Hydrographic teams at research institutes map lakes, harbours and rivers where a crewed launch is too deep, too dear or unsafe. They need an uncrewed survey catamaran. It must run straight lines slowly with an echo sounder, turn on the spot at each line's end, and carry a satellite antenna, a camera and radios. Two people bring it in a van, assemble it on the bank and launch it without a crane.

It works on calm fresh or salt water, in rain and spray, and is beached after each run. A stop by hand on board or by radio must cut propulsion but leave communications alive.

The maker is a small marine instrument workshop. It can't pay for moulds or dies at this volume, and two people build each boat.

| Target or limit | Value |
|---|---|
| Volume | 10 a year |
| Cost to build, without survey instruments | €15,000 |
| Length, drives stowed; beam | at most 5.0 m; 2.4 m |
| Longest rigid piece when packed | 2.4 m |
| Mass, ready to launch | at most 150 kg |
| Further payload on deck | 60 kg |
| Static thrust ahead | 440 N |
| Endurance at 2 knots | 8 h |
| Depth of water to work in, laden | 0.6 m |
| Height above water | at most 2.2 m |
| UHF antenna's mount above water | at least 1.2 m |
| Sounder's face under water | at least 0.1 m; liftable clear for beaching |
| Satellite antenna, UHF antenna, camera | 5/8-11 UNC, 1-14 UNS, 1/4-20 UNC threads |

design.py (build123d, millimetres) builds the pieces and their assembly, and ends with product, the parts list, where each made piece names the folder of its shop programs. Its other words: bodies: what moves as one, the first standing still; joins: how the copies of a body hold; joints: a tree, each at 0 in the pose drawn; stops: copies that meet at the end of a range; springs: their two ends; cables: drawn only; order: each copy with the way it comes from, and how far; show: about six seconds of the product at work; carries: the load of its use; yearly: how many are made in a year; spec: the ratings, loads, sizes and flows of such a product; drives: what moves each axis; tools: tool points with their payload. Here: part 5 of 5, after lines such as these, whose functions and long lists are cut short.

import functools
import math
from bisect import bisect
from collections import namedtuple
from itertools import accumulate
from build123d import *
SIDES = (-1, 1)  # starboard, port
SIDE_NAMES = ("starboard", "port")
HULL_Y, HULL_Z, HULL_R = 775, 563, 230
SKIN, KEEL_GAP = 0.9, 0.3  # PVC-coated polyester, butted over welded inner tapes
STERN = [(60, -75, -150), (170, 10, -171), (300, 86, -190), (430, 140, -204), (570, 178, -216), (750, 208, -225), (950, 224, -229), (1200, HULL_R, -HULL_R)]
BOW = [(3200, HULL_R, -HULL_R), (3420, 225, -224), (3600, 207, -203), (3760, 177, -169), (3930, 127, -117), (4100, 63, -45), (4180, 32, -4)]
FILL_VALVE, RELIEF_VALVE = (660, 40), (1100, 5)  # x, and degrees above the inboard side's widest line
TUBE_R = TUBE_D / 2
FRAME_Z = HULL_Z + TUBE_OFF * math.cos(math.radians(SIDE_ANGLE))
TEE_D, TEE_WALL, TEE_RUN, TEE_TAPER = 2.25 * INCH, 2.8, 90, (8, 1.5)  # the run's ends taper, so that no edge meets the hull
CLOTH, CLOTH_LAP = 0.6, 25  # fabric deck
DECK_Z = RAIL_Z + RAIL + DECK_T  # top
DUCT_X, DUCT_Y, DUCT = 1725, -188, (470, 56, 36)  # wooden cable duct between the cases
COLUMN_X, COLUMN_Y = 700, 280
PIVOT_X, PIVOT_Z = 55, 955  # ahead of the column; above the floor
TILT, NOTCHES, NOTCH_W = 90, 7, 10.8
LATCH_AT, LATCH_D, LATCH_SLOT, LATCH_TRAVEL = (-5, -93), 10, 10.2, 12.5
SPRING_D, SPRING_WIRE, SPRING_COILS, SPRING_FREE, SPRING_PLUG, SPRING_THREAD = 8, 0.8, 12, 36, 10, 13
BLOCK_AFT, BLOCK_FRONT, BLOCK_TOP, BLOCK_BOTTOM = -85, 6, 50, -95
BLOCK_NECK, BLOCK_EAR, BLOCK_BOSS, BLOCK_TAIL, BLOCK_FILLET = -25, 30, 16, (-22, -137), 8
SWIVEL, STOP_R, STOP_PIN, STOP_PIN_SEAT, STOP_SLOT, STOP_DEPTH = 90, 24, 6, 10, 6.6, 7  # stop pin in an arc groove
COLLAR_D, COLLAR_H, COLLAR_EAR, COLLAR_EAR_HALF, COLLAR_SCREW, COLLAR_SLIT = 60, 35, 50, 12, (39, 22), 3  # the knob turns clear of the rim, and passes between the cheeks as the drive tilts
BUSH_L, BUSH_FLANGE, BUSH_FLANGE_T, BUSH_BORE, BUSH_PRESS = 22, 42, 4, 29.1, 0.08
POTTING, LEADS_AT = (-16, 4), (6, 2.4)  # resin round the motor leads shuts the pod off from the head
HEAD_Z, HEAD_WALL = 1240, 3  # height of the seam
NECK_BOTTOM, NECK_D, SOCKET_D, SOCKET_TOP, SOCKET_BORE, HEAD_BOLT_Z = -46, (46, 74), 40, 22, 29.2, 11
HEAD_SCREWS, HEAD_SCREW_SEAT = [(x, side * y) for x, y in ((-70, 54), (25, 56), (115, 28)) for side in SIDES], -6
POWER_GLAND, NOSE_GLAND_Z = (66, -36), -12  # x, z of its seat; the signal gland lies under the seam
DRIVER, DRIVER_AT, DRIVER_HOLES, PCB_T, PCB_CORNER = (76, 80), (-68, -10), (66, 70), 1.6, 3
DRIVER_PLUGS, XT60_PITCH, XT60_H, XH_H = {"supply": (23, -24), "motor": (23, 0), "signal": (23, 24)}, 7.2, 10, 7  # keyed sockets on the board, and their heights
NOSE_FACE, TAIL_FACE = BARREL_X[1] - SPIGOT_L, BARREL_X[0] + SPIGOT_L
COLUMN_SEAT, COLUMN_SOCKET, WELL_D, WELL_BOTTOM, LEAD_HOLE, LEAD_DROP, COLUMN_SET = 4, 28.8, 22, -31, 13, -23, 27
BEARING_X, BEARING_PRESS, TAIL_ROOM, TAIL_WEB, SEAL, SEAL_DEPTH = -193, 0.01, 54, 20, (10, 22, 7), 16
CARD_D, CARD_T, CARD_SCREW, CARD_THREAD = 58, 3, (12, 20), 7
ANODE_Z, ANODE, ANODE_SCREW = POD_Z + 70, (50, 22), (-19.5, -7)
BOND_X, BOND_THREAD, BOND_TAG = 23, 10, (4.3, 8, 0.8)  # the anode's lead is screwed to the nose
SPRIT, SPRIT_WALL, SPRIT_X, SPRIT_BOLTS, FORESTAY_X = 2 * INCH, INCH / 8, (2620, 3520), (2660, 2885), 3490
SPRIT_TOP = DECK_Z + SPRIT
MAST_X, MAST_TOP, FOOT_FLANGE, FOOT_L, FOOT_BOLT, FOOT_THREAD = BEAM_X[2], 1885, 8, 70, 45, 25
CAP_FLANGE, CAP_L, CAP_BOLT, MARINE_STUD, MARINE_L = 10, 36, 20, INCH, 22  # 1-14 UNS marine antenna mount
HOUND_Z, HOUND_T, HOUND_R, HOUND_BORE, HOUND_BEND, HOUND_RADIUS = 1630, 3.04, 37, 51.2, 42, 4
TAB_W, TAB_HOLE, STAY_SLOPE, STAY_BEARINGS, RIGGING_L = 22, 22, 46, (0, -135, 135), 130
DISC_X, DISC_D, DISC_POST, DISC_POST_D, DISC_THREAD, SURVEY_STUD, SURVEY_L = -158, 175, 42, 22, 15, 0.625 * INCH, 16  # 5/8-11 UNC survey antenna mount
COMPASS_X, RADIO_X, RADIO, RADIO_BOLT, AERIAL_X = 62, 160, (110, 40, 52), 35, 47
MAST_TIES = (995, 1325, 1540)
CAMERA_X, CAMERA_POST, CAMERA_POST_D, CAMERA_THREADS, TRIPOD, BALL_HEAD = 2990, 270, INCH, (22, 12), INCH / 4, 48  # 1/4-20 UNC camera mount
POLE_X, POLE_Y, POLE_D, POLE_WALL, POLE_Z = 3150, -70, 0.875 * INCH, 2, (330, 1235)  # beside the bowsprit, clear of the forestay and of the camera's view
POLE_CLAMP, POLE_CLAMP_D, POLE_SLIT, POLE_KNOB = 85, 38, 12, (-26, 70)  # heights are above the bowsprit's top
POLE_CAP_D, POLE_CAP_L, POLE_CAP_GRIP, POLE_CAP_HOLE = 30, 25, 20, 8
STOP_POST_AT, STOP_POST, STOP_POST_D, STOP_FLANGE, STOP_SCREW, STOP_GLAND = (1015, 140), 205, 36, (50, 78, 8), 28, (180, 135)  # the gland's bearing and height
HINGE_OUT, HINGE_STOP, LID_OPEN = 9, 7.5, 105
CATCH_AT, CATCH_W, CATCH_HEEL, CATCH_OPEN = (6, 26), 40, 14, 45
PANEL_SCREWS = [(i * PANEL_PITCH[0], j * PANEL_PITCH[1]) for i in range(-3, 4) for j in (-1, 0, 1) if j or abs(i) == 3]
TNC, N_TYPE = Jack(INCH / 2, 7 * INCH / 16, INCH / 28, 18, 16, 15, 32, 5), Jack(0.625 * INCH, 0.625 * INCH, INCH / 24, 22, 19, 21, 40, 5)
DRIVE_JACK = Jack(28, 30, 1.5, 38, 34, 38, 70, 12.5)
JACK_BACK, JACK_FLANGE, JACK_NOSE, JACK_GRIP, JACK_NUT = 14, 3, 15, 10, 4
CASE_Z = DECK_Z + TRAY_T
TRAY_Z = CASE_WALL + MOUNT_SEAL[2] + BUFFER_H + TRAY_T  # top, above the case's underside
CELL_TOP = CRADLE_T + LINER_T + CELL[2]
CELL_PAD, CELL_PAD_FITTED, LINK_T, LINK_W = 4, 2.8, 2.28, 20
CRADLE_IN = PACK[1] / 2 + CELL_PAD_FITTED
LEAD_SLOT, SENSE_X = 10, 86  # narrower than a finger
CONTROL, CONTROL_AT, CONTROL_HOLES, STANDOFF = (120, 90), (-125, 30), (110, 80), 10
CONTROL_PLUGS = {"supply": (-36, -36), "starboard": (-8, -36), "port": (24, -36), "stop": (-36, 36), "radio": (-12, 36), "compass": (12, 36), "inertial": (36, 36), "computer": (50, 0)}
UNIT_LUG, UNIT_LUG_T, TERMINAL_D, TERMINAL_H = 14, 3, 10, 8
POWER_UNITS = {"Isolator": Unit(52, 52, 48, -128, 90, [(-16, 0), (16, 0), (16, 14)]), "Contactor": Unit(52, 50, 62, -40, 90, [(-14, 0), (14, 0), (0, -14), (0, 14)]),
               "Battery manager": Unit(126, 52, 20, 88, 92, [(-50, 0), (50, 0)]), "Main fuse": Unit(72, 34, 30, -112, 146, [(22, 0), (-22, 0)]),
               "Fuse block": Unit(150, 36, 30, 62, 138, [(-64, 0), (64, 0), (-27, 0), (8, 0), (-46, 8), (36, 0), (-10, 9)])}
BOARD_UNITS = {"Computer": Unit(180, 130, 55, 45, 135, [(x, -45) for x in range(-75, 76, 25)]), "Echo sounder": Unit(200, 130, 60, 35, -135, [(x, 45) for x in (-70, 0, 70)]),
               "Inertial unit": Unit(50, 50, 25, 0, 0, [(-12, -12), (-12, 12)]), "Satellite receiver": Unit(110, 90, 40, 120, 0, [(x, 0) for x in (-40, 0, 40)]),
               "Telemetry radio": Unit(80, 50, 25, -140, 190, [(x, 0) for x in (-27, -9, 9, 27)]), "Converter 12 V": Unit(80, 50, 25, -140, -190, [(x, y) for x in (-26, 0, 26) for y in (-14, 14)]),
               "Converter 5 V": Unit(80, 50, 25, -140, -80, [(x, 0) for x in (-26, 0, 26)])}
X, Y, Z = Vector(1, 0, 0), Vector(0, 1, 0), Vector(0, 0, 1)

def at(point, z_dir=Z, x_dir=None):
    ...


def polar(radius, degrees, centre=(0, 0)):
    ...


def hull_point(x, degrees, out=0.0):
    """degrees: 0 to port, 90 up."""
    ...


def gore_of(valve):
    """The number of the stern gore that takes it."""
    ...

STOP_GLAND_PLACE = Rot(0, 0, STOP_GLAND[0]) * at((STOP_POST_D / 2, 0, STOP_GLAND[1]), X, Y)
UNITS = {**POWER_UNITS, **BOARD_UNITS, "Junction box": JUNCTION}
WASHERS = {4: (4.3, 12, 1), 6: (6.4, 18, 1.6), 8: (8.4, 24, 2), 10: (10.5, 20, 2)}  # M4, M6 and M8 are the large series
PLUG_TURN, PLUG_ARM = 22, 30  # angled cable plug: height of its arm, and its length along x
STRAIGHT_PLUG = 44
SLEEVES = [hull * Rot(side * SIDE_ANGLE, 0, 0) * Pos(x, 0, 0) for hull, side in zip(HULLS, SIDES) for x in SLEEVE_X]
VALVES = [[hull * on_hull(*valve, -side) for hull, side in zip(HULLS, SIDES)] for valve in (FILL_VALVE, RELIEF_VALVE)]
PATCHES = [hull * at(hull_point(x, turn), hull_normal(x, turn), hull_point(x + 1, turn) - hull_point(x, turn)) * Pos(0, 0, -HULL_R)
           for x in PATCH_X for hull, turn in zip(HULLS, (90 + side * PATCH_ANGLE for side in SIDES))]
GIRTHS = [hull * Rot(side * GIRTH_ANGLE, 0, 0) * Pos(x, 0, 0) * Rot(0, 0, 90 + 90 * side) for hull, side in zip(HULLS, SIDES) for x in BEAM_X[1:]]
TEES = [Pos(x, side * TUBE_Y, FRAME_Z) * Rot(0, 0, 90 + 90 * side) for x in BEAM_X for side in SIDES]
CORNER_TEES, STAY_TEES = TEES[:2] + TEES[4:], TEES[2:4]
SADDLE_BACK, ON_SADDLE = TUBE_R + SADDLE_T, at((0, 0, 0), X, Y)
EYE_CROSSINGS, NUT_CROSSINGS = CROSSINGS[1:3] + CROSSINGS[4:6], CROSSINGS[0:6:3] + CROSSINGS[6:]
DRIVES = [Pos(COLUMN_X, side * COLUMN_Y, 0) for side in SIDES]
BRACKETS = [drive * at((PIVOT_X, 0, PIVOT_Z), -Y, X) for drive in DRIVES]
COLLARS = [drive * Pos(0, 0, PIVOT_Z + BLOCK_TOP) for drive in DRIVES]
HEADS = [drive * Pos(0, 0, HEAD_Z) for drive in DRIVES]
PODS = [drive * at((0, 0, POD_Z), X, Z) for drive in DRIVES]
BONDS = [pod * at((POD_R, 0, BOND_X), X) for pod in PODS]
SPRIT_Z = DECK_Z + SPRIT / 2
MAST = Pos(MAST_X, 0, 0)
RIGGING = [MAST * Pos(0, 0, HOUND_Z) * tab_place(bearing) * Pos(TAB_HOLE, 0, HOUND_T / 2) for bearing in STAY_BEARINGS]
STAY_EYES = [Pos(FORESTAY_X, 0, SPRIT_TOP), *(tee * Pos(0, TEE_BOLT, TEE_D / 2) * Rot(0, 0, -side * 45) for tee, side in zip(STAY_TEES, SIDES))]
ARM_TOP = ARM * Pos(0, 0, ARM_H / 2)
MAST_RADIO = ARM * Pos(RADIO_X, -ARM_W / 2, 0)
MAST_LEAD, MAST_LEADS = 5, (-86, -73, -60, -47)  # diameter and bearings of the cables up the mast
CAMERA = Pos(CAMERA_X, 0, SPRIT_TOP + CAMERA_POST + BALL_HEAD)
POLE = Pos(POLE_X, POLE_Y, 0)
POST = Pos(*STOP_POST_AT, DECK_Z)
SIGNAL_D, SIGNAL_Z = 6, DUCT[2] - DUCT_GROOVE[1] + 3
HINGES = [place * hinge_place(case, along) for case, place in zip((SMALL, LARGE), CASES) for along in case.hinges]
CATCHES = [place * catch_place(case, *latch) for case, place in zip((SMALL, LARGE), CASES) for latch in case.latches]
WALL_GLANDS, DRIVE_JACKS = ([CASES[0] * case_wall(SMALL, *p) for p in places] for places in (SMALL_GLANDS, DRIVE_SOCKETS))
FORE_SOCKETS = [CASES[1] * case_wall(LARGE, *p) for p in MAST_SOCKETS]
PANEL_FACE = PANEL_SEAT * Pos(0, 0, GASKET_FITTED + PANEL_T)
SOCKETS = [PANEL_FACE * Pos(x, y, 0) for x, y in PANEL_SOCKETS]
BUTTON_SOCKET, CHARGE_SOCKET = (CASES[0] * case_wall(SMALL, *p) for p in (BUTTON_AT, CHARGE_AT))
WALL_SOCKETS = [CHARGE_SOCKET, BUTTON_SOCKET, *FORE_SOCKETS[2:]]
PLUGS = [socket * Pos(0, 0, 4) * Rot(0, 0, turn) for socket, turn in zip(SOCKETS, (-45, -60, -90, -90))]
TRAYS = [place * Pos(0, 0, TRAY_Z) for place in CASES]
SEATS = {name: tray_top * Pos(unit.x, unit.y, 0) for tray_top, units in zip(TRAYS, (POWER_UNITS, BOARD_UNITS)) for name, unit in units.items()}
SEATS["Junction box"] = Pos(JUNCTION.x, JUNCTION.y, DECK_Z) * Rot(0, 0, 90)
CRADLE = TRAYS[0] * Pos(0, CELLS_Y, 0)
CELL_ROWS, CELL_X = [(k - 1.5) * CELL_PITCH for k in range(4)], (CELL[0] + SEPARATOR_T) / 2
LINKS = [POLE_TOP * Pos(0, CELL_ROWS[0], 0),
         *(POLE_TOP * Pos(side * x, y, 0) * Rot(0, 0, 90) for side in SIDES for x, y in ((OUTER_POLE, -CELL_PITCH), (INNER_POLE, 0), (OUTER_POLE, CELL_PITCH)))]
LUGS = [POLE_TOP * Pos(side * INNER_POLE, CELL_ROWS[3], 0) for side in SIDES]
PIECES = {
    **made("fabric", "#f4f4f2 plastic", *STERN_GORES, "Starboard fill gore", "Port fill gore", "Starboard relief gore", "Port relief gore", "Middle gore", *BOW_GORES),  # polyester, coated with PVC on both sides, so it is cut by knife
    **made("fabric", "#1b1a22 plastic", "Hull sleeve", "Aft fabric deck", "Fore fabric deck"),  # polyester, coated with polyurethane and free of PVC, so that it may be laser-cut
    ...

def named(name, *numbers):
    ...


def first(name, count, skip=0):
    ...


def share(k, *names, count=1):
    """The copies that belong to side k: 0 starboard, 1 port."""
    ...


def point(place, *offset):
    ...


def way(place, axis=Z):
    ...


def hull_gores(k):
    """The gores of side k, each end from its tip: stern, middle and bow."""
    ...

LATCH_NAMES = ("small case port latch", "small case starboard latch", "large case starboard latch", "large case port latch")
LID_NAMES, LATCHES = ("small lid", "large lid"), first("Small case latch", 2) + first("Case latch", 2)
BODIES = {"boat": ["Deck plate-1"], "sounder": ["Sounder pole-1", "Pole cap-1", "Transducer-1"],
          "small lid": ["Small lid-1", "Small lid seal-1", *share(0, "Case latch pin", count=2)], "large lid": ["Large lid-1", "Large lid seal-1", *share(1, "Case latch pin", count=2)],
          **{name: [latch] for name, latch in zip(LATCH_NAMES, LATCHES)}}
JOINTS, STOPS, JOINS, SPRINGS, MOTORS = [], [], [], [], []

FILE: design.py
def joint(name, kind, on, moves, where, axis, limits=None, stops=(), **more):
    JOINTS.append({"name": name, "type": kind, "on": on, "moves": moves, "at": where, "axis": axis, **({"range": limits} if limits else {}), **more})
    STOPS.extend({"joint": name, "at": end, "between": list(pair)} for end, pair in zip(limits or (), stops))


def join(how, piece, *others):
    JOINS.extend([piece, other, how] for other in others)


for k, side in enumerate(SIDE_NAMES):
    one = lambda name: share(k, name)[0]
    two = lambda name: share(k, name, count=2)
    stern, middle, bow = hull_gores(k)
    for name, gores in (("Stern", stern), ("Middle", [stern[-1], *middle]), ("Bow", bow[1:])):
        join("weld", one(f"{name} tape"), *gores)  # by hot air
    join("glue", one("Middle tape"), bow[-1])  # the closing seam
    join("glue", one("Keel strip"), *stern, *middle, *bow[1:])
    join("glue", one("Bow cone"), bow[1])
    for name, tip in (("Stern", stern[0]), ("Bow", bow[0])):
        join("glue", tip, *share(k, f"{name} cone", f"{name} cap"))
        join("glue", one(f"{name} tape"), one(f"{name} cone"))
    sleeves, pads = share(k, "Hull sleeve", count=3), [one("Aft pad"), *two("Chafe pad")]
    join("glue", one("Aft pad"), one("Aft pad plate"))
    join("glue", middle[0], *sleeves[:2], *pads[:2], one("Skeg base"))
    join("glue", middle[1], sleeves[2], pads[2], f"Lashing patch-{k + 3}", *two("Girth patch"), *two("Tee pad"))
    join("glue", stern[-1], one("Lashing patch"))
    join("glue", one("Keel strip"), one("Skeg base"))
    join("glue", "Aft fabric deck-1", *share(k, "Hull sleeve", count=3)[:2])
    join("glue", "Fore fabric deck-1", share(k, "Hull sleeve", count=3)[2])
    join("stake", one("Rail"), *first("Rail rivet nut", 8)[k::2])  # set with a rivet nut tool
    join("press", one("Swivel block"), one("Column bush"), one("Swivel stop pin"), *two("Pivot bush"))  # the bought bushes are drawn at their fitted size
    join("glue", one("Head base"), one("Heat sink"))  # bedded in sealant
    join("glue", one("Head base"), one("Head vent"), one("Head seal"))
    join("glue", one("Column"), one("Column potting"))
    join("glue", one("Pod nose"), one("Column"))  # epoxy, which also seals the socket
    join("glue", one("Pod barrel"), one("Motor stator"))
    join("clamp", one("Anode"), one("Column"))
    for foot, screw in zip(two("Clamp pad"), two("Clamp screw")):
        join("stake", foot, screw)  # swaged in the bracket, loose enough to turn and rock on the ball
    join("press", one("Pod nose"), one("Barrel dowel"))
    join("press", one("Pod tail"), one("Tail bearing outer ring"), *two("Shaft seal"))  # the seals are drawn at their fitted size
    join("press", one("Propeller shaft"), *share(k, "Motor armature", "Nose bearing inner ring", "Tail bearing inner ring"))

    BODIES[f"{side} block"] = share(k, "Swivel block", "Column bush", "Bush screw", "Swivel stop pin", "Spring plug", "Latch spring", "Swivel lock screw") + two("Pivot bush")
    BODIES[f"{side} latch"] = share(k, "Latch pin", "Latch knob")
    BODIES[f"{side} collar"] = share(k, "Depth collar", "Collar screw", "Collar nut")
    BODIES[f"{side} column"] = [*share(k, "Column", "Anode", "Anode screw", "Head base", "Head cover", "Head bolt", "Head nut", "Heat sink", "Heat sink guard", "Gap pad", "Driver board", "Signal gland", "Signal gland nut", "Cable gland", "Cable gland nut",
                                       "Column potting", "Head seal", "Neck O-ring", "Head vent", "Anode tag", "Anode tag screw",
                                       "Pod nose", "Pod barrel", "Barrel dowel", "Pod tail", "Column set screw", "Motor stator", "Brush card", "Nose bearing outer ring", "Tail bearing outer ring", "Pod fin"),
                                *share(k, "Pod O-ring", "Brush card screw", "Bearing washer", "Bearing screw", "Shaft seal", "Tie bolt seal", "Tie bolt", "Tie bolt nut", "Fin screw", count=2),
                                *share(k, "Driver board screw", "Guard screw", count=4), *share(k, "Head cover screw", "Head screw seal", count=len(HEAD_SCREWS))]
    BODIES[f"{side} propeller"] = share(k, "Propeller shaft", "Motor armature", "Nose bearing inner ring", "Tail bearing inner ring", "Shaft circlip", "Drive pin", "Propeller", "Propeller washer", "Propeller nut")

    joint(f"{side} tilt", "hinge", "boat", f"{side} block", point(BRACKETS[k]), [0, 1, 0], [0, TILT], [share(k, "Swivel block", "Bracket pad")] * 2,
          after={f"{side} latch": LATCH_TRAVEL}, holds_by=[one("Latch pin"), two("Bracket cheek")[0]])
    # the latch pin is pressed down at both ends at once; the knobs' screws have no joints of their own
    joint(f"{side} latch", "slide", f"{side} block", f"{side} latch", point(BRACKETS[k], *LATCH_AT, 0), [0, 0, -1], [0, LATCH_TRAVEL], [share(k, "Latch pin", "Swivel block")] * 2)
    joint(f"{side} swivel", "hinge", f"{side} block", f"{side} collar", point(COLLARS[k]), [0, 0, 1], [-SWIVEL, SWIVEL], [share(k, "Depth collar", "Swivel stop pin")] * 2,
          holds_by=share(k, "Swivel lock screw", "Depth collar"))
    # while its collar is slack the column can also turn in it, and so can the sounder pole
    joint(f"{side} depth", "slide", f"{side} collar", f"{side} column", point(COLLARS[k]), [0, 0, 1],
          [PIVOT_Z + BLOCK_TOP + COLLAR_H - HEAD_Z - NECK_BOTTOM, PIVOT_Z + BLOCK_BOTTOM - BUSH_FLANGE_T - ANODE_Z - ANODE[1]],
          [share(k, "Head base", "Depth collar"), share(k, "Anode", "Column bush")], holds_by=share(k, "Depth collar", "Column"))  # the collar screw draws the slit shut
    joint(f"{side} propeller", "hinge", f"{side} column", f"{side} propeller", point(PODS[k], 0, 0, BEARING_X), [1, 0, 0])
    SPRINGS.append({"copy": one("Latch spring"), "from": [f"{side} block", point(BRACKETS[k], LATCH_AT[0], BLOCK_TAIL[1] + SPRING_PLUG, 0)],
                    "to": [f"{side} latch", point(BRACKETS[k], LATCH_AT[0], LATCH_AT[1] - LATCH_D / 2, 0)]})
    MOTORS.append({"joint": f"{side} propeller", "by": share(k, "Motor stator", "Motor armature"), "rated": 3.3, "peak": 5, "speed": 9000, "brake": False})

joint("sounder", "slide", "boat", "sounder", [POLE_X, POLE_Y, SPRIT_TOP], [0, 0, 1], [SPRIT_TOP + POLE_CLAMP - POLE_Z[1] + POLE_CAP_GRIP, DECK_Z - POLE_Z[0]],
      [("Pole cap-1", "Pole clamp-1"), ("Transducer-1", "Pole clamp-1")], holds_by=["Pole clamp-1", "Sounder pole-1"])
for k, size in enumerate(("Small", "Large")):
    lid, base, latches = f"{size} lid-1", f"{size} case-1", LATCH_NAMES[2 * k:2 * k + 2]
    joint(LID_NAMES[k], "hinge", "boat", LID_NAMES[k], point(HINGES[2 * k]), way(HINGES[2 * k], Y), [0, LID_OPEN], [(lid, base)] * 2, after=dict.fromkeys(latches, CATCH_OPEN), holds_by="hand")
    for n, name in enumerate(latches, 2 * k):
        latch = LATCHES[n]
        joint(name, "hinge", LID_NAMES[k], name, point(CATCHES[n]), way(CATCHES[n], -Y), [0, CATCH_OPEN], [(latch, base), (latch, lid)], holds_by="hand")  # as sold it snaps shut past centre
    join("press", lid, *share(k, "Case latch pin", count=2))
    join("press", base, *share(k, "Lid hinge pin", count=2))  # the case's pins are drawn at their holes' size

for run, branch in zip(first("Tee run", 6), first("Tee branch", 6)):
    join("weld", run, branch)  # TIG
join("glue", "Battery cradle-1", *first("Cell pad", 2))
join("glue", "Connector panel-1", "Panel hood-1")
join("weld", "Mast-1", "Hound plate-1")  # TIG
join("glue", "Motor board-1", "Motor board-2")
join("glue", "Sounder pole-1", "Pole cap-1", "Transducer-1")
for name, k in (("Bowsprit", 0), ("Crossarm", 0), ("Rail", 0), ("Rail", 1)):
    join("press", *share(k, name), *share(k, f"{name} plug", count=2))  # their ribs are drawn at the tube's inside size
join("stake", "Bowsprit-1", *first("Bowsprit rivet nut", 2))  # set with a rivet nut tool
join("tie", "Mast-1", *first("Mast cable tie", 3))


# ---- Order of assembly

ABOVE, BELOW, AHEAD, ASTERN, TO_PORT, TO_STARBOARD = [0, 0, 1], [0, 0, -1], [1, 0, 0], [-1, 0, 0], [0, 1, 0], [0, -1, 0]


def put(what, source=None, travel=100):
    return {"put": [what] if isinstance(what, str) else what, **({"from": source, "travel": travel} if source else {})}


def in_turn(what, source, travel=100):
    return [put(copy, source, travel) for copy in what]


def group(name, *steps):
    return {"group": name, "steps": list(steps)}


def hull_steps(k):
    """Each ring seam is welded over the machine's arm, which reaches in through the open mouth.
    Only the last, between middle and bow, is glued: the hull then lies flat on the bench, which backs the seam while it is rolled."""
    side, one = SIDE_NAMES[k], lambda name: share(k, name)[0]
    (stern, middle, bow), to_tube = hull_gores(k), way(SLEEVES[3 * k])
    aft, ahead = (list((hull_point(tip[0], 90) + hull_point(tip[0], 270) - hull_point(root[0], 90) - hull_point(root[0], 270)).normalized()) for tip, root in (STERN[:2], BOW[:-3:-1]))
    back = lambda direction: [-v for v in direction]
    valve_steps = []
    for n, (name, valve, places) in enumerate(zip(("Fill", "Relief"), (FILL_VALVE, RELIEF_VALVE), VALVES)):
        valve_steps.append(group(f"{side} {name.lower()} gore", put(stern[gore_of(valve)]), put(one(f"{name} valve"), way(places[k]), 60), put(f"Valve nut-{2 * n + k + 1}", way(places[k], -Z), 60)))
        stern[gore_of(valve)] = f"@{side} {name.lower()} gore"
    return [
        *valve_steps,
        group(f"{side} stern", put(stern[0]), put(one("Stern cone"), back(aft), 200), *in_turn(stern[1:], AHEAD, 300), put(one("Stern tape"), AHEAD, 1200)),
        group(f"{side} bow", put(bow[1]), put(one("Bow cone"), back(ahead), 300), put(bow[0], ahead), *in_turn(bow[2:], ASTERN, 300), put(one("Bow tape"), ASTERN, 1000)),
        group(f"{side} hull", put(middle[0]), put(middle[1], AHEAD), put(one("Middle tape"), AHEAD, 2100), put(f"@{side} stern", ASTERN), put(f"@{side} bow", AHEAD), put(one("Keel strip"), BELOW, 250),
              put(one("Bow cap"), ahead), put(one("Stern cap"), aft),
              put([one("Aft pad"), *share(k, "Chafe pad", "Tee pad", count=2)], to_tube), put(one("Aft pad plate"), to_tube), put(share(k, "Hull sleeve", count=3), to_tube, 200), put(first("Lashing patch", 4)[k::2], way(PATCHES[k])),
              put(share(k, "Girth patch", count=2), way(GIRTHS[2 * k])),
              put(one("Skeg base"), BELOW), put(one("Skeg"), BELOW), put(share(k, "Skeg bolt", count=2), TO_PORT, 300), put(share(k, "Skeg nut", count=2), TO_STARBOARD, 300))]


def beam_steps(n):
    """Both tees, welded aside, go on the ends of beam n."""
    beam, bolts = ("Aft beam-1", "Crossbeam-1", "Crossbeam-2")[n], (named("Tee bolt", 1, 2), named("Stay eye bolt", 1, 2), named("Tee bolt", 3, 4))[n]
    tees = [group(f"tee {m}", put(f"Tee run-{m}"), put(f"Tee branch-{m}", way(TEES[m - 1], Y))) for m in (2 * n + 1, 2 * n + 2)]
    return [*tees, group(f"beam {n + 1}", put(beam), put(f"@tee {2 * n + 1}", TO_STARBOARD, 150), put(f"@tee {2 * n + 2}", TO_PORT, 150),
                         put(bolts, ABOVE), put(share(n, "Tee bolt nut", count=2), BELOW))]

def drive_steps(k):
    side, one, two, four = SIDE_NAMES[k], lambda name: share(k, name)[0], lambda name: share(k, name, count=2), lambda name: share(k, name, count=4)
    bearing = lambda end: share(k, f"{end} bearing inner ring", f"{end} bearing outer ring")
    return [
        group(f"{side} barrel", put(one("Pod barrel")), put(one("Motor stator"), ASTERN, 150)),
        group(f"{side} tail", put(one("Pod tail")), put(bearing("Tail"), AHEAD), put(two("Bearing washer"), AHEAD), put(two("Bearing screw"), AHEAD), put(two("Pod O-ring")[1], AHEAD)),
        group(f"{side} rotor", put(one("Propeller shaft")), put(one("Motor armature"), AHEAD, 200), put(bearing("Nose"), AHEAD)),  # both are pressed on while the shaft's collar stands on the anvil
        # the rotor slides in by hand while the brushes are in sight and in reach; barrel and tail follow
        # the propeller nut draws the tail bearing onto its seat by a sleeve on the inner ring, so that no ball is loaded; the seals go in last, over tape on the pin hole
        group(f"{side} leg", put(one("Pod nose")), put(one("Anode tag"), ABOVE), put(one("Anode tag screw"), ABOVE), put(one("Column"), ABOVE), put(one("Column set screw"), ASTERN),
              put(one("Brush card"), ASTERN), put(two("Brush card screw"), ASTERN), {"put": [one("Column potting")], "in_place": "poured"}, put(two("Pod O-ring")[0], ASTERN),
              put(one("Barrel dowel"), ASTERN), put(f"@{side} rotor", ASTERN), put(f"@{side} barrel", ASTERN, 250), put(f"@{side} tail", ASTERN, 150), put(one("Shaft circlip"), ASTERN), *in_turn(two("Shaft seal"), ASTERN),
              put(two("Tie bolt"), ASTERN, 260), put(two("Tie bolt seal"), ASTERN), put(two("Tie bolt nut"), ASTERN),
              put(one("Pod fin"), BELOW), put(two("Fin screw"), BELOW, 150), put(one("Drive pin"), TO_PORT), put(one("Propeller"), ASTERN),
              put(one("Propeller washer"), ASTERN), put(one("Propeller nut"), ASTERN), put(one("Anode"), ABOVE, 1100), put(one("Anode screw"), TO_STARBOARD)),
        group(f"{side} swivel", put(one("Swivel block")), put(two("Pivot bush")[0], TO_STARBOARD), put(two("Pivot bush")[1], TO_PORT),
              put(one("Column bush"), BELOW), put(one("Bush screw"), TO_STARBOARD), put(one("Swivel stop pin"), ABOVE), put(one("Latch pin"), TO_PORT), put(one("Latch spring"), BELOW), put(one("Spring plug"), BELOW)),
        group(f"{side} collar", put(one("Depth collar")), put(one("Collar nut"), TO_PORT), put(one("Collar screw"), TO_STARBOARD)),
        group(f"{side} head", put(one("Head base")), put(one("Neck O-ring"), BELOW), put(one("Head vent"), ABOVE), {"put": [one("Signal gland nut")], "path": [[-7, 0, 0], [0, 0, 60]]},
              put(one("Signal gland"), AHEAD), put(one("Cable gland"), BELOW), put(one("Cable gland nut"), ABOVE), put(one("Head seal"), ABOVE),
              put(one("Heat sink"), BELOW), put(one("Heat sink guard"), BELOW), put(four("Guard screw"), BELOW), put(one("Gap pad"), ABOVE), put(one("Driver board"), ABOVE), put(four("Driver board screw"), ABOVE)),
        group(f"{side} drive", put(f"@{side} swivel"), {"put": [two("Bracket cheek")[1]], "from": ABOVE, "travel": 200}, put(one("Bracket pad"), AHEAD, 150), put(one("Bracket jaw"), AHEAD),
              put(two("Bracket cheek")[0], TO_STARBOARD), put(one("Latch knob"), TO_STARBOARD), put(four("Cheek bolt"), TO_STARBOARD, 120), put(four("Cheek nut"), TO_PORT),
              put(one("Pivot pin"), TO_PORT, 120), put(one("Pivot washer"), TO_STARBOARD), put(one("Pivot nut"), TO_STARBOARD),
              put(two("Clamp screw"), AHEAD), {"put": two("Clamp pad"), "path": [[-10, 0, 0], [0, 0, -100]]},
              put(f"@{side} collar", ABOVE), put(one("Swivel lock screw"), TO_STARBOARD), put(f"@{side} leg", BELOW, 500), put(f"@{side} head", ABOVE),
              put(one("Head bolt"), TO_STARBOARD, 150), put(one("Head nut"), TO_PORT), put(one("Head cover"), ABOVE),
              *(put(share(k, name, count=len(HEAD_SCREWS)), BELOW) for name in ("Head screw seal", "Head cover screw")))]


def wall_steps(*fittings):
    """Each gland or socket goes through a case's wall from outside, and takes its nut inside."""
    return [step for fitting, nut, place in fittings for step in (put(fitting, way(place), 60), {"put": [nut], "path": [[-18 * v for v in way(place)], [0, 0, 300]]})]


def case_steps(k, base, *fittings):
    size, four = ("Small", "Large")[k], lambda name: share(k, name, count=4)
    return group(f"{size.lower()} case", put(base), *wall_steps(*fittings), put(f"{size} case plate-1", BELOW), put(four("Mount seal"), ABOVE, 300), put(four("Rubber mount"), ABOVE, 300), put(four("Mount screw"), BELOW))


def lid_steps(k):
    size = ("Small", "Large")[k]
    steps = [put([f"{size} lid-1", f"{size} lid seal-1"], ABOVE)]
    for n in (2 * k, 2 * k + 1):
        outward = [0, 2 * (point(HINGES[n])[1] > 0) - 1, 0]
        steps += [put(f"Lid hinge pin-{n + 1}", outward, 200), put(LATCHES[n], way(CATCHES[n], X)), put(f"Case latch pin-{n + 1}", way(CATCHES[n], Y if n else -Y), 350)]
    return steps


ORDER = [
    *hull_steps(0), *hull_steps(1), *beam_steps(0), *beam_steps(1), *beam_steps(2), *drive_steps(0), *drive_steps(1),
    group("motor board", put("Motor board-1"), put("Motor board-2", ASTERN), put(first("Transom sleeve", 2), ABOVE, 150), put(first("Transom bolt", 4), ASTERN), put(first("Transom nut", 4), AHEAD)),
    *(group(f"{side} rail", put(share(k, "Rail")), put(first("Rail rivet nut", 8)[k::2], ABOVE)) for k, side in enumerate(SIDE_NAMES)),
    group("deck", put("Deck plate-1"), put(first("Deck tee nut", 10) + first("Bowsprit tee nut", 2), BELOW)),
    group("stop lid", put("Stop lid-1"), put("Emergency stop seal-1", ABOVE), put("Emergency stop button-1", ABOVE), put("Emergency stop nut-1", BELOW)),
    group("stop post", put("Stop post-1"), {"put": ["Signal gland nut-3"], "path": [[-10 * v for v in way(STOP_GLAND_PLACE)], [0, 0, 100]]}, put("Signal gland-3", way(STOP_GLAND_PLACE)),
          put("Stop gasket-1", ABOVE), put("@stop lid", ABOVE), put(first("Stop lid screw", 2), ABOVE)),
    group("pole clamp", put("Pole clamp-1"), put("Collar nut-3", AHEAD), put("Collar screw-3", ASTERN)),
    group("bowsprit", put("Bowsprit-1"), put(first("Bowsprit rivet nut", 2), TO_STARBOARD), put("Short eye bolt-5", ABOVE), {"put": ["Forestay nut-1"], "path": [[0, 0, -20], [100, 0, 0]]},
          put("Bowsprit plug-1", ASTERN), put("Bowsprit plug-2", AHEAD), put("Mast foot-1", ABOVE), put("Mast foot screw-1", BELOW),
          put("Camera post-1", ABOVE), put("Camera post bolt-1", BELOW), put("Ball head-1", ABOVE), put("Camera-1", ABOVE),
          put("Lens-1", AHEAD, 60), put("@pole clamp", TO_STARBOARD), put(first("Flange washer", 2), TO_STARBOARD), put(first("Pole clamp screw", 2), TO_STARBOARD),
          put("Sounder pole-1", ABOVE, 1000), put("Transducer-1", BELOW), put("Pole cap-1", ABOVE)),
    group("crossarm", put("Crossarm-1"), put("Crossarm plug-1", ASTERN), put("Crossarm plug-2", AHEAD), put(["Antenna post-1", "Compass-1"], ABOVE), put(first("Crossarm screw", 2), BELOW), put("Satellite antenna-1", ABOVE),
          put("Mast radio-1", TO_STARBOARD), put(first("Crossarm screw", 2, 2), TO_PORT), put(["Short aerial-1", "Long aerial-1"], ABOVE)),
    group("mast", put("Mast-1"), put("Hound plate-1", ABOVE, 350), put("Mast cap-1", ABOVE), put("Mast bolt-2", ASTERN), put("Mast nut-2", AHEAD), put("Rod antenna-1", ABOVE),
          *(step for n, place in enumerate(RIGGING, 1) for step in (put(f"Rigging screw-{n}", way(place, X)),
                                                                     {"put": [f"Rigging bolt-{n}"], "path": [[-22 * v for v in way(place)], [150 * v for v in way(place, Y)]]}, put(f"Rigging nut-{n}", way(place)))),
          put("Mast saddle-1", TO_STARBOARD), put("@crossarm", TO_STARBOARD, 200), put("U-bolt-1", TO_PORT, 150), put("U-bolt plate-1", TO_STARBOARD), put(first("U-bolt nut", 2), TO_STARBOARD),
          {"put": first("Mast cable tie", 3), "in_place": "tied"}),
    group("terminal cover", put("Terminal cover-1"), put(first("Cradle spacer", 2, 2), TO_STARBOARD, 260)),
    group("power tray", put("Power tray-1"), put("Battery cradle-1", ABOVE), put(first("Cradle screw", 4), ABOVE, 150), put(first("Cradle screw nut", 4), BELOW),
          put(first("Cell pad", 2), ABOVE, 150), put("Cradle liner-1", ABOVE, 150), *in_turn(first("Cell", 8), ABOVE, 150), put("Cell divider-1", ABOVE, 150), put(first("Cell separator", 6), ABOVE, 150),
          put(first("Cell link", 7) + first("Cable lug", 2), ABOVE), put(first("Terminal washer", 16), ABOVE), put(first("Terminal screw", 16), ABOVE),
          put(first("Cradle spacer", 2), ABOVE), put("@terminal cover", ABOVE),
          put(first("Cradle rod", 4), TO_STARBOARD, 260), put(first("Cradle nut", 8)[::2], TO_PORT, 150), put(first("Cradle nut", 8)[1::2], TO_STARBOARD),
          put([f"{name}-1" for name in POWER_UNITS], ABOVE, 200), put(first("Unit screw", 10), ABOVE, 200)),
    group("board tray", put("Board tray-1"), put([f"{name}-1" for name in BOARD_UNITS], ABOVE), put(first("Unit screw", 14, 10), ABOVE),
          put(first("Standoff", 4), ABOVE), put("Control board-1", ABOVE), put(first("Control board screw", 4), ABOVE)),
    group("panel", put("Connector panel-1"), put("Panel hood-1", way(PANEL_FACE)), put([f"{name} socket-1" for name in ("Panel", "Port", "Stop", "Supply")], way(PANEL_FACE)),
          put(first("Panel socket nut", 4), way(PANEL_FACE, -Z))),
    case_steps(0, "Small case-1", *zip(named("Signal gland", 4, 5), named("Signal gland nut", 4, 5), WALL_GLANDS), *zip(first("Drive socket", 2), first("Drive socket nut", 2), DRIVE_JACKS),
               *zip(("Charge socket-1", "Button socket-1"), first("Panel socket nut", 2, 4), WALL_SOCKETS)),
    case_steps(1, ["Large case-1", "Case handle-1", *first("Case corner", 2), *first("Case wheel", 2)],
               *zip(("Satellite socket-1", "Antenna socket-1", "Compass socket-1", *first("Network socket", 2), "Transducer socket-1"),
                    ("Satellite socket nut-1", "Antenna socket nut-1", *first("Panel socket nut", 4, 6)), FORE_SOCKETS)),

    put("@beam 1"), put(named("Saddle", 1, 4), ABOVE), put(["@starboard rail", "@port rail"], ABOVE), put(named("Saddle", 2, 3, 5, 6), BELOW), put(["@beam 2", "@beam 3"], BELOW),
    put(first("Rail bolt", 6), ABOVE, 150), put(first("Saddle", 6, 10), BELOW), put(first("Saddle washer", 6), BELOW), put(first("Saddle nut", 2) + first("Girth eye nut", 4), BELOW),
    put(first("Saddle", 4, 6), ASTERN), put("@motor board", ASTERN, 150), put(first("Motor board washer", 4), ASTERN), put(first("Motor board bolt", 4), ASTERN, 160),
    put(first("Saddle", 4, 16), AHEAD), put(first("Saddle washer", 4, 6), AHEAD), put(first("Saddle nut", 4, 2), AHEAD),
    put(first("Hanger plate", 2), ASTERN), put(first("Hanger nut", 2), ASTERN), put(first("Hanger plate", 2, 2), BELOW), put(first("Hanger bolt", 2), BELOW, 160),
    put(named("Rail plug", 1, 3), ASTERN), put(named("Rail plug", 2, 4), AHEAD),
    put("@starboard hull", TO_STARBOARD, 500), put("@port hull", TO_PORT, 500), put(first("Side tube", 2), AHEAD, 3500),
    put(named("Tube plug", 1, 2), ASTERN, 900), put(named("Tube plug", 3, 4), AHEAD, 1400), put(first("Short eye bolt", 4), ABOVE),
    {"put": ["Aft fabric deck-1", "Fore fabric deck-1"], "in_place": "threaded"},  # the cloths are pulled in under the rails
    put("@deck", ABOVE), put(first("Deck screw", 8), ABOVE), put("@starboard drive", ABOVE, 1300), put("@port drive", ABOVE, 1300),
    put("@stop post", ABOVE, 500), put(first("Flange washer", 2, 2), ABOVE, 500), put(first("Stop post screw", 2), ABOVE, 500), put("Junction box-1", ABOVE, 500), put(first("Junction box screw", 2), ABOVE, 500),
    put("@small case", ABOVE, 500), put("@large case", ABOVE, 500), put(first("Case plate bolt", 8), ABOVE, 500),
    {"put": ["Panel frame-1"], "path": [[-30 * v for v in way(PANEL_FACE)], [0, 0, 300]]}, put("Panel gasket-1", way(PANEL_FACE)), put(first("Gasket stop", len(PANEL_SCREWS)), way(PANEL_FACE)),
    put("@panel", way(PANEL_FACE)), put(first("Panel screw", len(PANEL_SCREWS)), way(PANEL_FACE)),
    put("@power tray", ABOVE, 500), put("@board tray", ABOVE, 500), put(first("Tray screw", 8), ABOVE, 500),
    put([f"{name} plug-1" for name in ("Cable", "Port", "Stop", "Supply")], way(PANEL_FACE)), put("Charge socket cap-1", way(CHARGE_SOCKET), 60),
    put(["Button plug-1", *first("Drive plug", 2)], way(BUTTON_SOCKET), 60),
    put([*(f"{name} plug-1" for name in ("Satellite", "Antenna", "Compass", "Transducer")), *first("Network plug", 2)], way(FORE_SOCKETS[0]), 60),
    put("Cable duct-1", TO_STARBOARD, 900), put(first("Duct screw", 2), ABOVE, 500), {"put": first("Duct cable tie", 3), "in_place": "tied"}, *lid_steps(0), *lid_steps(1),
    put("@bowsprit", ABOVE, 1100), put(first("Bowsprit bolt", 2), ABOVE, 500), put("@mast", ABOVE, 500), put("Mast bolt-1", ASTERN), put("Mast nut-1", AHEAD),
]


# ---- Cables
# Supply rails
#   25.6 V pack, 8 cells, 100 Ah, guarded by the battery manager in its minus lead: main fuse 100 A, then the isolator, in 16 mm2.
#   Charging, 29.2 V, 10 A, with the isolator on: capped 16 A socket in the small case, 15 A fuse, back through the battery manager, which also reads a thermistor on a cell.
#   Drive rail 25.6 V, 76 A peak: contactor, then a 40 A fuse for each drive.
#   Service rail 25.6 V, 10 A fuse, taken ahead of the contactor: both converters and the control board, which makes its own 5 V, 1 A.
#   12 V, 8 A, from its converter: computer (with the mast radio and the camera on its network leads), echo sounder, satellite receiver, telemetry radio.
#   5 V, 5 A, from its converter: inertial unit.
# Drivers and inputs
#   Each motor, 25 A rated and 38 A peak: the H-bridge in its head, by a 50 A socket in the small case, a 2 x 6 mm2 cable and an XT60 plug; two 6 mm2 leads run down the column to the brushes.
#   Each bridge: two PWM lines and enable from the control board, and its current back as a pulse width, by panel, duct and junction box. The motors have no brake and no encoder.
#   All four cross optocouplers on the driver board. Their common core meets no net of the bridge, so no motor current can return through it.
#   A drive's two cables are drawn through its glands on the bench, before their inner plugs go on; it leaves the boat with them.
#   Contactor coil, 0.12 A: the control board's switch, which its watchdog gates, in series with the kill relay and the stop button's first contact; that lead meets the coil's at the contactor.
#   The button's second contact, in the same lead, and the kill channel clear the control board's stop latch; the contactor stays open until the operator arms the boat again.
#   Compass, inertial unit and the telemetry radio's kill channel: control board. The radio's serial port: computer.
#   Satellite antenna: receiver. Rod antenna: telemetry radio. Transducer: echo sounder. All leads from mast and bowsprit plug into the large case.

BLACK_LEAD, RED_LEAD, WHITE_LEAD, GREY_LEAD = "black rubber", "#c0281e rubber", "white rubber", "#b9bcc0 rubber"
CABLES = []


def spot(place, *offset):
    return Vector(point(place, *offset))


def cable(d, finish, *route, body="boat"):
    """Straight runs with their corners rounded; a body's name in the route holds for the points after it."""
    places = []
    for item in route:
        body, places = (item, places) if isinstance(item, str) else (body, [*places, (body, Vector(item))])
    runs = [b - a for (_, a), (_, b) in zip(places, places[1:])]
    halves = [0, *(math.tan(math.radians(a.get_angle(b)) / 2) for a, b in zip(runs, runs[1:])), 0]
    rooms = [run.length / (a + b) if a + b else 0 for run, a, b in zip(runs, halves, halves[1:])]
    through = [(*places[0], runs[0])]
    for k, (on, corner) in enumerate(places[1:-1], 1):
        reach = min(BEND * d, rooms[k - 1], rooms[k]) * halves[k]
        through += [(on, corner - runs[k - 1].normalized() * reach, runs[k - 1]), (on, corner + runs[k].normalized() * reach, runs[k])]
    through.append((*places[-1], runs[-1]))
    kept = [this for this, following in zip(through, through[1:]) if (following[1] - this[1]).length > 1] + through[-1:]
    CABLES.append({"d": d, "finish": finish, "through": [[on, [round(v, 2) for v in p], [round(v, 4) for v in run.normalized()]] for on, p, run in kept]})


def terminal(name, k):
    return spot(SEATS[name], *UNITS[name].terminals[k], UNITS[name].height + TERMINAL_H)


def control_plug(name):
    return spot(TRAYS[1] * Pos(*CONTROL_AT, STANDOFF + PCB_T), *CONTROL_PLUGS[name], XH_H)


def over(p, height):
    """Above a point, at a height over the trays."""
    return Vector(p.X, p.Y, CASE_Z + TRAY_Z + height)


def down_to(p, height):
    return over(p, height), p


def arch(d, finish, start, end, height):
    cable(d, finish, start, over(start, height), *down_to(end, height))


def slack(start, end, bottom):
    """A hanging loop, which pays out as a column or the sounder is raised."""
    return start, (*start[:2], bottom), (*end[:2], bottom), end


def through(gland, inside, outside):
    """Points on a gland's axis, from outside inward."""
    return spot(gland, 0, 0, outside), spot(gland, 0, 0, -inside)


def into(socket, plug_end, run):
    """Points on the axis of a straight plug, from outside into its end."""
    return spot(socket, 0, 0, plug_end + run), spot(socket, 0, 0, plug_end - 10)


BEND, BATTERY_LEAD, POWER_LEAD, CORE, UNIT_LEAD, SENSE_LEAD, STAY_D, LASHING_D = 6, 7.5, DRIVE_JACK.cable, 4.5, 4, 1.6, 3, 6
CLOTH_Z = FRAME_Z + TUBE_R + SKIN + CLOTH

for lug, colour, end in zip(LUGS, (RED_LEAD, BLACK_LEAD), (terminal("Main fuse", 0), terminal("Battery manager", 0))):
    start, bend = spot(lug, 0, 16, 5.5), spot(lug, 0, 65, 5.5)
    cable(BATTERY_LEAD, colour, start, bend, *[Vector(end.X, end.Y, bend.Z)] * (colour == RED_LEAD), end)
arch(BATTERY_LEAD, RED_LEAD, terminal("Main fuse", 1), terminal("Isolator", 0), 95)
arch(BATTERY_LEAD, RED_LEAD, terminal("Isolator", 1), terminal("Contactor", 0), 105)
arch(BATTERY_LEAD, RED_LEAD, terminal("Contactor", 1), terminal("Fuse block", 0), 105)
arch(BATTERY_LEAD, BLACK_LEAD, terminal("Battery manager", 1), terminal("Fuse block", 1), 70)
arch(UNIT_LEAD, RED_LEAD, terminal("Isolator", 2), terminal("Fuse block", 4), 120)
taps = [*(spot(tap, 0, 8 * (tap in LUGS), LINK_T) for tap in (LUGS[0], *LINKS, LUGS[1])), spot(CRADLE, CELL_X, CELL_ROWS[3] - 16, CELL_TOP)]
for n, start in enumerate(taps):  # the balance leads and the thermistor's run under the cover to one slot
    end, height = spot(SEATS["Battery manager"], 6 * n - 27, -23, UNITS["Battery manager"].height), 137.4 + 1.7 * (n % 3)
    slot = [spot(CRADLE, SENSE_X + 1.7 * (n // 3 - 1.5), CRADLE_IN + y, height) for y in (-18, 15)]
    cable(SENSE_LEAD, BLACK_LEAD if start is taps[-1] else WHITE_LEAD, start, over(start, height), *slot, *down_to(end, 60))
inside = spot(CHARGE_SOCKET, 0, 0, -30)
cable(UNIT_LEAD, RED_LEAD, spot(CHARGE_SOCKET, 0, 0, -12), inside, over(inside, 140), over(inside + Y * 110, 140), *down_to(terminal("Fuse block", 6), 140))

for k, (side, out) in enumerate(zip(SIDE_NAMES, SIDES)):
    column, y, jack = f"{side} column", out * COLUMN_Y, DRIVE_JACKS[k]
    head = lambda *p: spot(HEADS[k], *p)
    plug = lambda name, pin, height: head(DRIVER_AT[0] + DRIVER_PLUGS[name][0], DRIVER_PLUGS[name][1] + pin * XT60_PITCH / 2, DRIVER_AT[1] + PCB_T + height)
    for pin, colour in zip(SIDES, (BLACK_LEAD, RED_LEAD)):
        across = pin * (CORE / 2 + 0.1)
        start, end = head(POWER_GLAND[0], across, POWER_GLAND[1] + 10), plug("supply", pin, XT60_H)
        cable(CORE, colour, start, Vector(start.X, start.Y, HEAD_Z + 30), Vector(end.X, end.Y, HEAD_Z + 31), end, body=column)
        start, pod = plug("motor", pin, XT60_H), lambda *p: spot(PODS[k], *p)
        top = head(-pin * LEADS_AT[0], pin * LEADS_AT[1], 37.5)
        cable(CORE, colour, start, Vector(start.X, start.Y, top.Z), top, Vector(top.X, top.Y, HEAD_Z - 100), pod(120, -pin * 3, 0), pod(LEAD_DROP, -pin * 3, 0),
              pod(LEAD_DROP, -pin * 3, NOSE_FACE - CARD_T - 9), pod(-7, -pin * 22, NOSE_FACE - CARD_T - 11), body=column)
        inside, end, height = spot(jack, 0, across, -JACK_BACK - 12), terminal("Fuse block", 2 + k) + X * across, 156 - 10 * k  # up behind the cells, and over the cradle's wall
        cable(CORE, colour, spot(jack, 0, across, 2 - JACK_BACK), inside, over(inside, height + across), over(Vector(inside.X, end.Y - 58 * k), height + across), *down_to(end, height + across))
    cable(SENSE_LEAD, BLACK_LEAD, spot(DRIVES[k], 17, -10, ANODE_Z), spot(BONDS[k], 0, 0, 12) - Y * 10, spot(BONDS[k], 0, 0, BOND_TAG[2]) - Y * 4, body=column)
    outside, inside = into(jack, JACK_NOSE + DRIVE_JACK.length - JACK_GRIP, 42)
    cable(POWER_LEAD, BLACK_LEAD, column, head(POWER_GLAND[0], 0, POWER_GLAND[1] + 10), head(POWER_GLAND[0], 0, -100), head(36, -out * 6, -160),
          "boat", (790, y - out * 14, 1015), (895, y - out * 22, 1015), *slack((outside.X, out * 165, 950), tuple(outside), 590), inside)
    end, socket = plug("signal", 0, XH_H), terminal("Junction box", 2 + k)
    cable(SIGNAL_D, BLACK_LEAD, column, end, Vector(end.X, end.Y, HEAD_Z + 24), head(55, 26, 22), head(115, 0, NOSE_GLAND_Z), head(215, 0, NOSE_GLAND_Z), head(195, 0, -75), head(85, -out * 10, -100), head(52, -out * 16, -155),
          "boat", (800, y - out * 26, 1028), (890, y - out * 36, 1025), *slack((920, out * 140, 960), (920, out * 55, 950 + 15 * k), 680), socket + Z * (55 + 15 * k), socket)

    arm, socket, lane, rest = PLUGS[k] * Pos(0, 0, PLUG_TURN), terminal("Junction box", k), DUCT_Y - 8 + out * 4, DECK_Z + SIGNAL_Z
    cable(SIGNAL_D, WHITE_LEAD, spot(arm, PLUG_ARM - 10, 0, 0), spot(arm, PLUG_ARM + 20, 0, 0), (1900, lane, rest), (1450, lane, rest), (1380, lane, DECK_Z + SIGNAL_D / 2), (1110, lane, DECK_Z + SIGNAL_D / 2),
          (socket.X + 40, lane, socket.Z + 28 + 9 * k), socket + Z * (28 + 9 * k), socket)
    start = spot(SOCKETS[k], 0, 0, -12)
    end = control_plug(side)
    cable(UNIT_LEAD, GREY_LEAD, start, start + X * 40, Vector(end.X, end.Y, start.Z), end)

for n, gland, end, inner_end in ((2, WALL_GLANDS[1], terminal("Contactor", 2), control_plug("stop")), (3, WALL_GLANDS[0], terminal("Fuse block", 5), terminal("Converter 12 V", 0))):
    arm, start = PLUGS[n] * Pos(0, 0, PLUG_TURN), spot(SOCKETS[n], 0, 0, -12)
    foot, (outside, inside) = spot(arm, PLUG_ARM, 0, 0), through(gland, 34, 55)
    cable(SIGNAL_D, WHITE_LEAD, spot(arm, PLUG_ARM - 10, 0, 0), (foot.X, foot.Y, DECK_Z + SIGNAL_D / 2), (outside.X + 90, outside.Y, DECK_Z + SIGNAL_D / 2), outside, inside,
          over(inside, 130 - 15 * (n - 2)), *down_to(end, 130 - 15 * (n - 2)))
    cable(UNIT_LEAD, GREY_LEAD, start, start + X * (100 - 25 * n), *down_to(inner_end, start.Z - CASE_Z - TRAY_Z))
turn, (outside, inside) = spot(POST * STOP_GLAND_PLACE, 0, 0, 46), into(BUTTON_SOCKET, 4 + STRAIGHT_PLUG, 35)
cable(MAST_LEAD, BLACK_LEAD, *(spot(POST, x, 0, z) for x, z in ((0, STOP_POST - 22), (0, STOP_POST - 35), (8.5, STOP_GLAND[1] + 21), (8.5, STOP_GLAND[1]))), turn,
      turn - Vector(0, 30, 60), Vector(outside.X, 70, turn.Z - 60), Vector(outside.X, 45, outside.Z), outside, inside)  # with a drip loop
inside = spot(BUTTON_SOCKET, 0, 0, -28)
cable(UNIT_LEAD, BLACK_LEAD, spot(BUTTON_SOCKET, 0, 0, -12), inside, over(inside - X * 12, 114), over(inside + Vector(-12, 120), 114), *down_to(terminal("Contactor", 3), 114))

for n, (colour, start, end) in enumerate([
        (RED_LEAD, terminal("Converter 12 V", 1), terminal("Converter 5 V", 0)), (RED_LEAD, terminal("Converter 5 V", 1), control_plug("supply")), (RED_LEAD, terminal("Converter 5 V", 2), terminal("Inertial unit", 0)),
        *((RED_LEAD, terminal("Converter 12 V", m), terminal(name, 0)) for m, name in enumerate(("Telemetry radio", "Computer", "Satellite receiver", "Echo sounder"), 2)),
        (GREY_LEAD, control_plug("radio"), terminal("Telemetry radio", 1)), (GREY_LEAD, control_plug("inertial"), terminal("Inertial unit", 1)), (GREY_LEAD, control_plug("computer"), terminal("Computer", 1)),
        (GREY_LEAD, terminal("Echo sounder", 1), terminal("Computer", 2)), (GREY_LEAD, terminal("Satellite receiver", 1), terminal("Computer", 3)),
        (GREY_LEAD, terminal("Telemetry radio", 3), terminal("Computer", 6))]):
    arch(UNIT_LEAD, colour, start, end, (60, 70, 60, 110, 116, 122, 92, 60, 66, 92, 98, 92, 104)[n])


def from_case(n, end):
    """Leads a unit in the large case to forward socket n, and gives the way out of that socket's plug."""
    socket, inside = FORE_SOCKETS[n], spot(FORE_SOCKETS[n], 0, 0, -32 - 12 * (n < 3))
    cable(MAST_LEAD, GREY_LEAD, *down_to(end, 135 + 7 * n)[::-1], over(inside, 135 + 7 * n), inside, spot(socket, 0, 0, -12))
    return into(socket, JACK_NOSE - JACK_GRIP + (TNC, N_TYPE)[n].length if n < 2 else 4 + STRAIGHT_PLUG, 25)[::-1]


def up_the_mast(bearing):
    on = lambda radius, z: spot(MAST, *polar(radius, bearing), z)
    close = TUBE_R + MAST_LEAD / 2 + 0.5
    return (spot(MAST, -90, -45 + bearing / 5, SPRIT_TOP + 10), on(50, SPRIT_TOP + 20), on(close, MAST_TIES[0] - 30), on(close, MAST_TIES[-1] + 25), on(85, HOUND_Z - 10))


disc, compass, ferrule = spot(ARM_TOP, DISC_X, -45, DISC_POST + 16), spot(ARM_TOP, COMPASS_X, -22, 22), spot(MAST, 0, -17, MAST_TOP + CAP_FLANGE + 36)
radio = spot(MAST_RADIO, -20, -RADIO[1] / 2, -RADIO[2] / 2)
for n, (end, *top) in enumerate([(terminal("Satellite receiver", 2), disc - Z * 75, disc), (terminal("Telemetry radio", 2), ferrule - Y * 55 - Z * 190, ferrule - Y * 25, ferrule),
                                 (control_plug("compass"), compass - Y * 28, compass), (terminal("Computer", 4), radio - Z * 30, radio)]):
    cable(MAST_LEAD, GREY_LEAD, *from_case(n, end), *up_the_mast(MAST_LEADS[n]), *top)
back, beside = spot(CAMERA, -18, 0, 22), -SPRIT / 2 - MAST_LEAD
cable(MAST_LEAD, GREY_LEAD, *from_case(4, terminal("Computer", 5)), (SPRIT_X[0], beside - 8, DECK_Z + 3), (CAMERA_X - 90, beside - 8, DECK_Z + 3), (CAMERA_X - 20, beside, SPRIT_TOP + 30),
      (CAMERA_X - 18, -4, SPRIT_TOP + 150), back - Vector(50, 0, 70), back - X * 30, back)
cable(MAST_LEAD, GREY_LEAD, *from_case(5, terminal("Echo sounder", 2)), (SPRIT_X[0] - 20, beside, DECK_Z + 3), *slack((CAMERA_X - 40, beside, DECK_Z + 3), (POLE_X - 110, POLE_Y, SPRIT_Z), 590),
      "sounder", *(spot(POLE, *p) for p in ((-36, 0, POLE_Z[1] - 80), (-36, 0, POLE_Z[1] + 28), (0, 0, POLE_Z[1] + 28), (0, 0, POLE_Z[0] + 5))))

for screw, eye in zip(RIGGING, STAY_EYES):
    start, ring_centre = spot(screw, RIGGING_L, 0, 0), spot(eye, 0, 0, 19)
    cable(STAY_D, "stainless steel", start, ring_centre + (start - ring_centre).normalized() * 17.8)
for tee, patch in zip(CORNER_TEES, PATCHES):
    start, end = spot(tee, 0, 0, TEE_D / 2 + 19), spot(patch, -37, 0, HULL_R + 17)
    cable(LASHING_D, "white", start + (end - start).normalized() * 17.8, end)
    if tee in TEES[4:]:
        line = at(start, end - start)
        cable(LASHING_D, "white", *(spot(line, *polar(24, 45 * k), 85 + 2 * k) for k in range(33)))  # its spare end, coiled round it
for crossing, patch in zip(EYE_CROSSINGS, GIRTHS):
    start, end = spot(crossing, 0, 0, -SADDLE_BACK - WASHERS[8][2] - 19), spot(patch, 0, -37, HULL_R + 17)
    cable(LASHING_D, "white", start + (end - start).normalized() * 17.8, end)

product = {
    "name": "Uncrewed survey catamaran",
    "yearly": 10,
    "pieces": PIECES,
    "bodies": BODIES,
    "joins": JOINS,
    "joints": JOINTS,
    "stops": STOPS,
    "springs": SPRINGS,
    "drives": MOTORS,
    "tools": [{"on": "Deck plate-1", "at": [DUCT_X, 0, DECK_Z], "payload_kg": 60}],
    "cables": CABLES,
    "order": ORDER,
    "show": [
        {"move": {"starboard propeller": 720, "port propeller": 720}, "seconds": 1.4, "steady": True},
        {"move": {"starboard propeller": 1260, "port propeller": 180}, "seconds": 1, "steady": True},
        {"move": {"starboard propeller": 1620, "port propeller": 540, "starboard swivel": 45, "port swivel": 45}, "seconds": 0.8},
        {"move": {"starboard swivel": 0, "port swivel": 0, "sounder": 480, "starboard latch": LATCH_TRAVEL, "port latch": LATCH_TRAVEL, **dict.fromkeys(LATCH_NAMES, CATCH_OPEN)}, "seconds": 0.8},
        {"move": {"starboard tilt": 60, "port tilt": 60, "starboard depth": 250, "port depth": 250, "small lid": 100, "large lid": 100}, "seconds": 1.6},
        {"move": {"starboard latch": 0, "port latch": 0}, "seconds": 0.4},
    ],
    "carries": [{"on": ["Deck plate-1"], "newtons": 600}],
    "spec": {"grams": 120000,
             "size": [4200, 2000, None], "volts": 25.6, "run_hours": 8,
             "flows": [{"of": "air", "bar": 0.25, "in": point(fill, 0, 0, -10), "out": point(relief, 0, 0, -10), "bore": 12} for fill, relief in zip(*VALVES)],
             "mates": [["Antenna post-1", "5/8-11"], ["Mast cap-1", "1-14"], ["Camera post-1", "1/4-20"]],
             "loads": [{"on": f"Pod nose-{k + 1}", "newtons": 220, "way": AHEAD, "at": point(pod)} for k, pod in enumerate(PODS)]},  # thrust
}
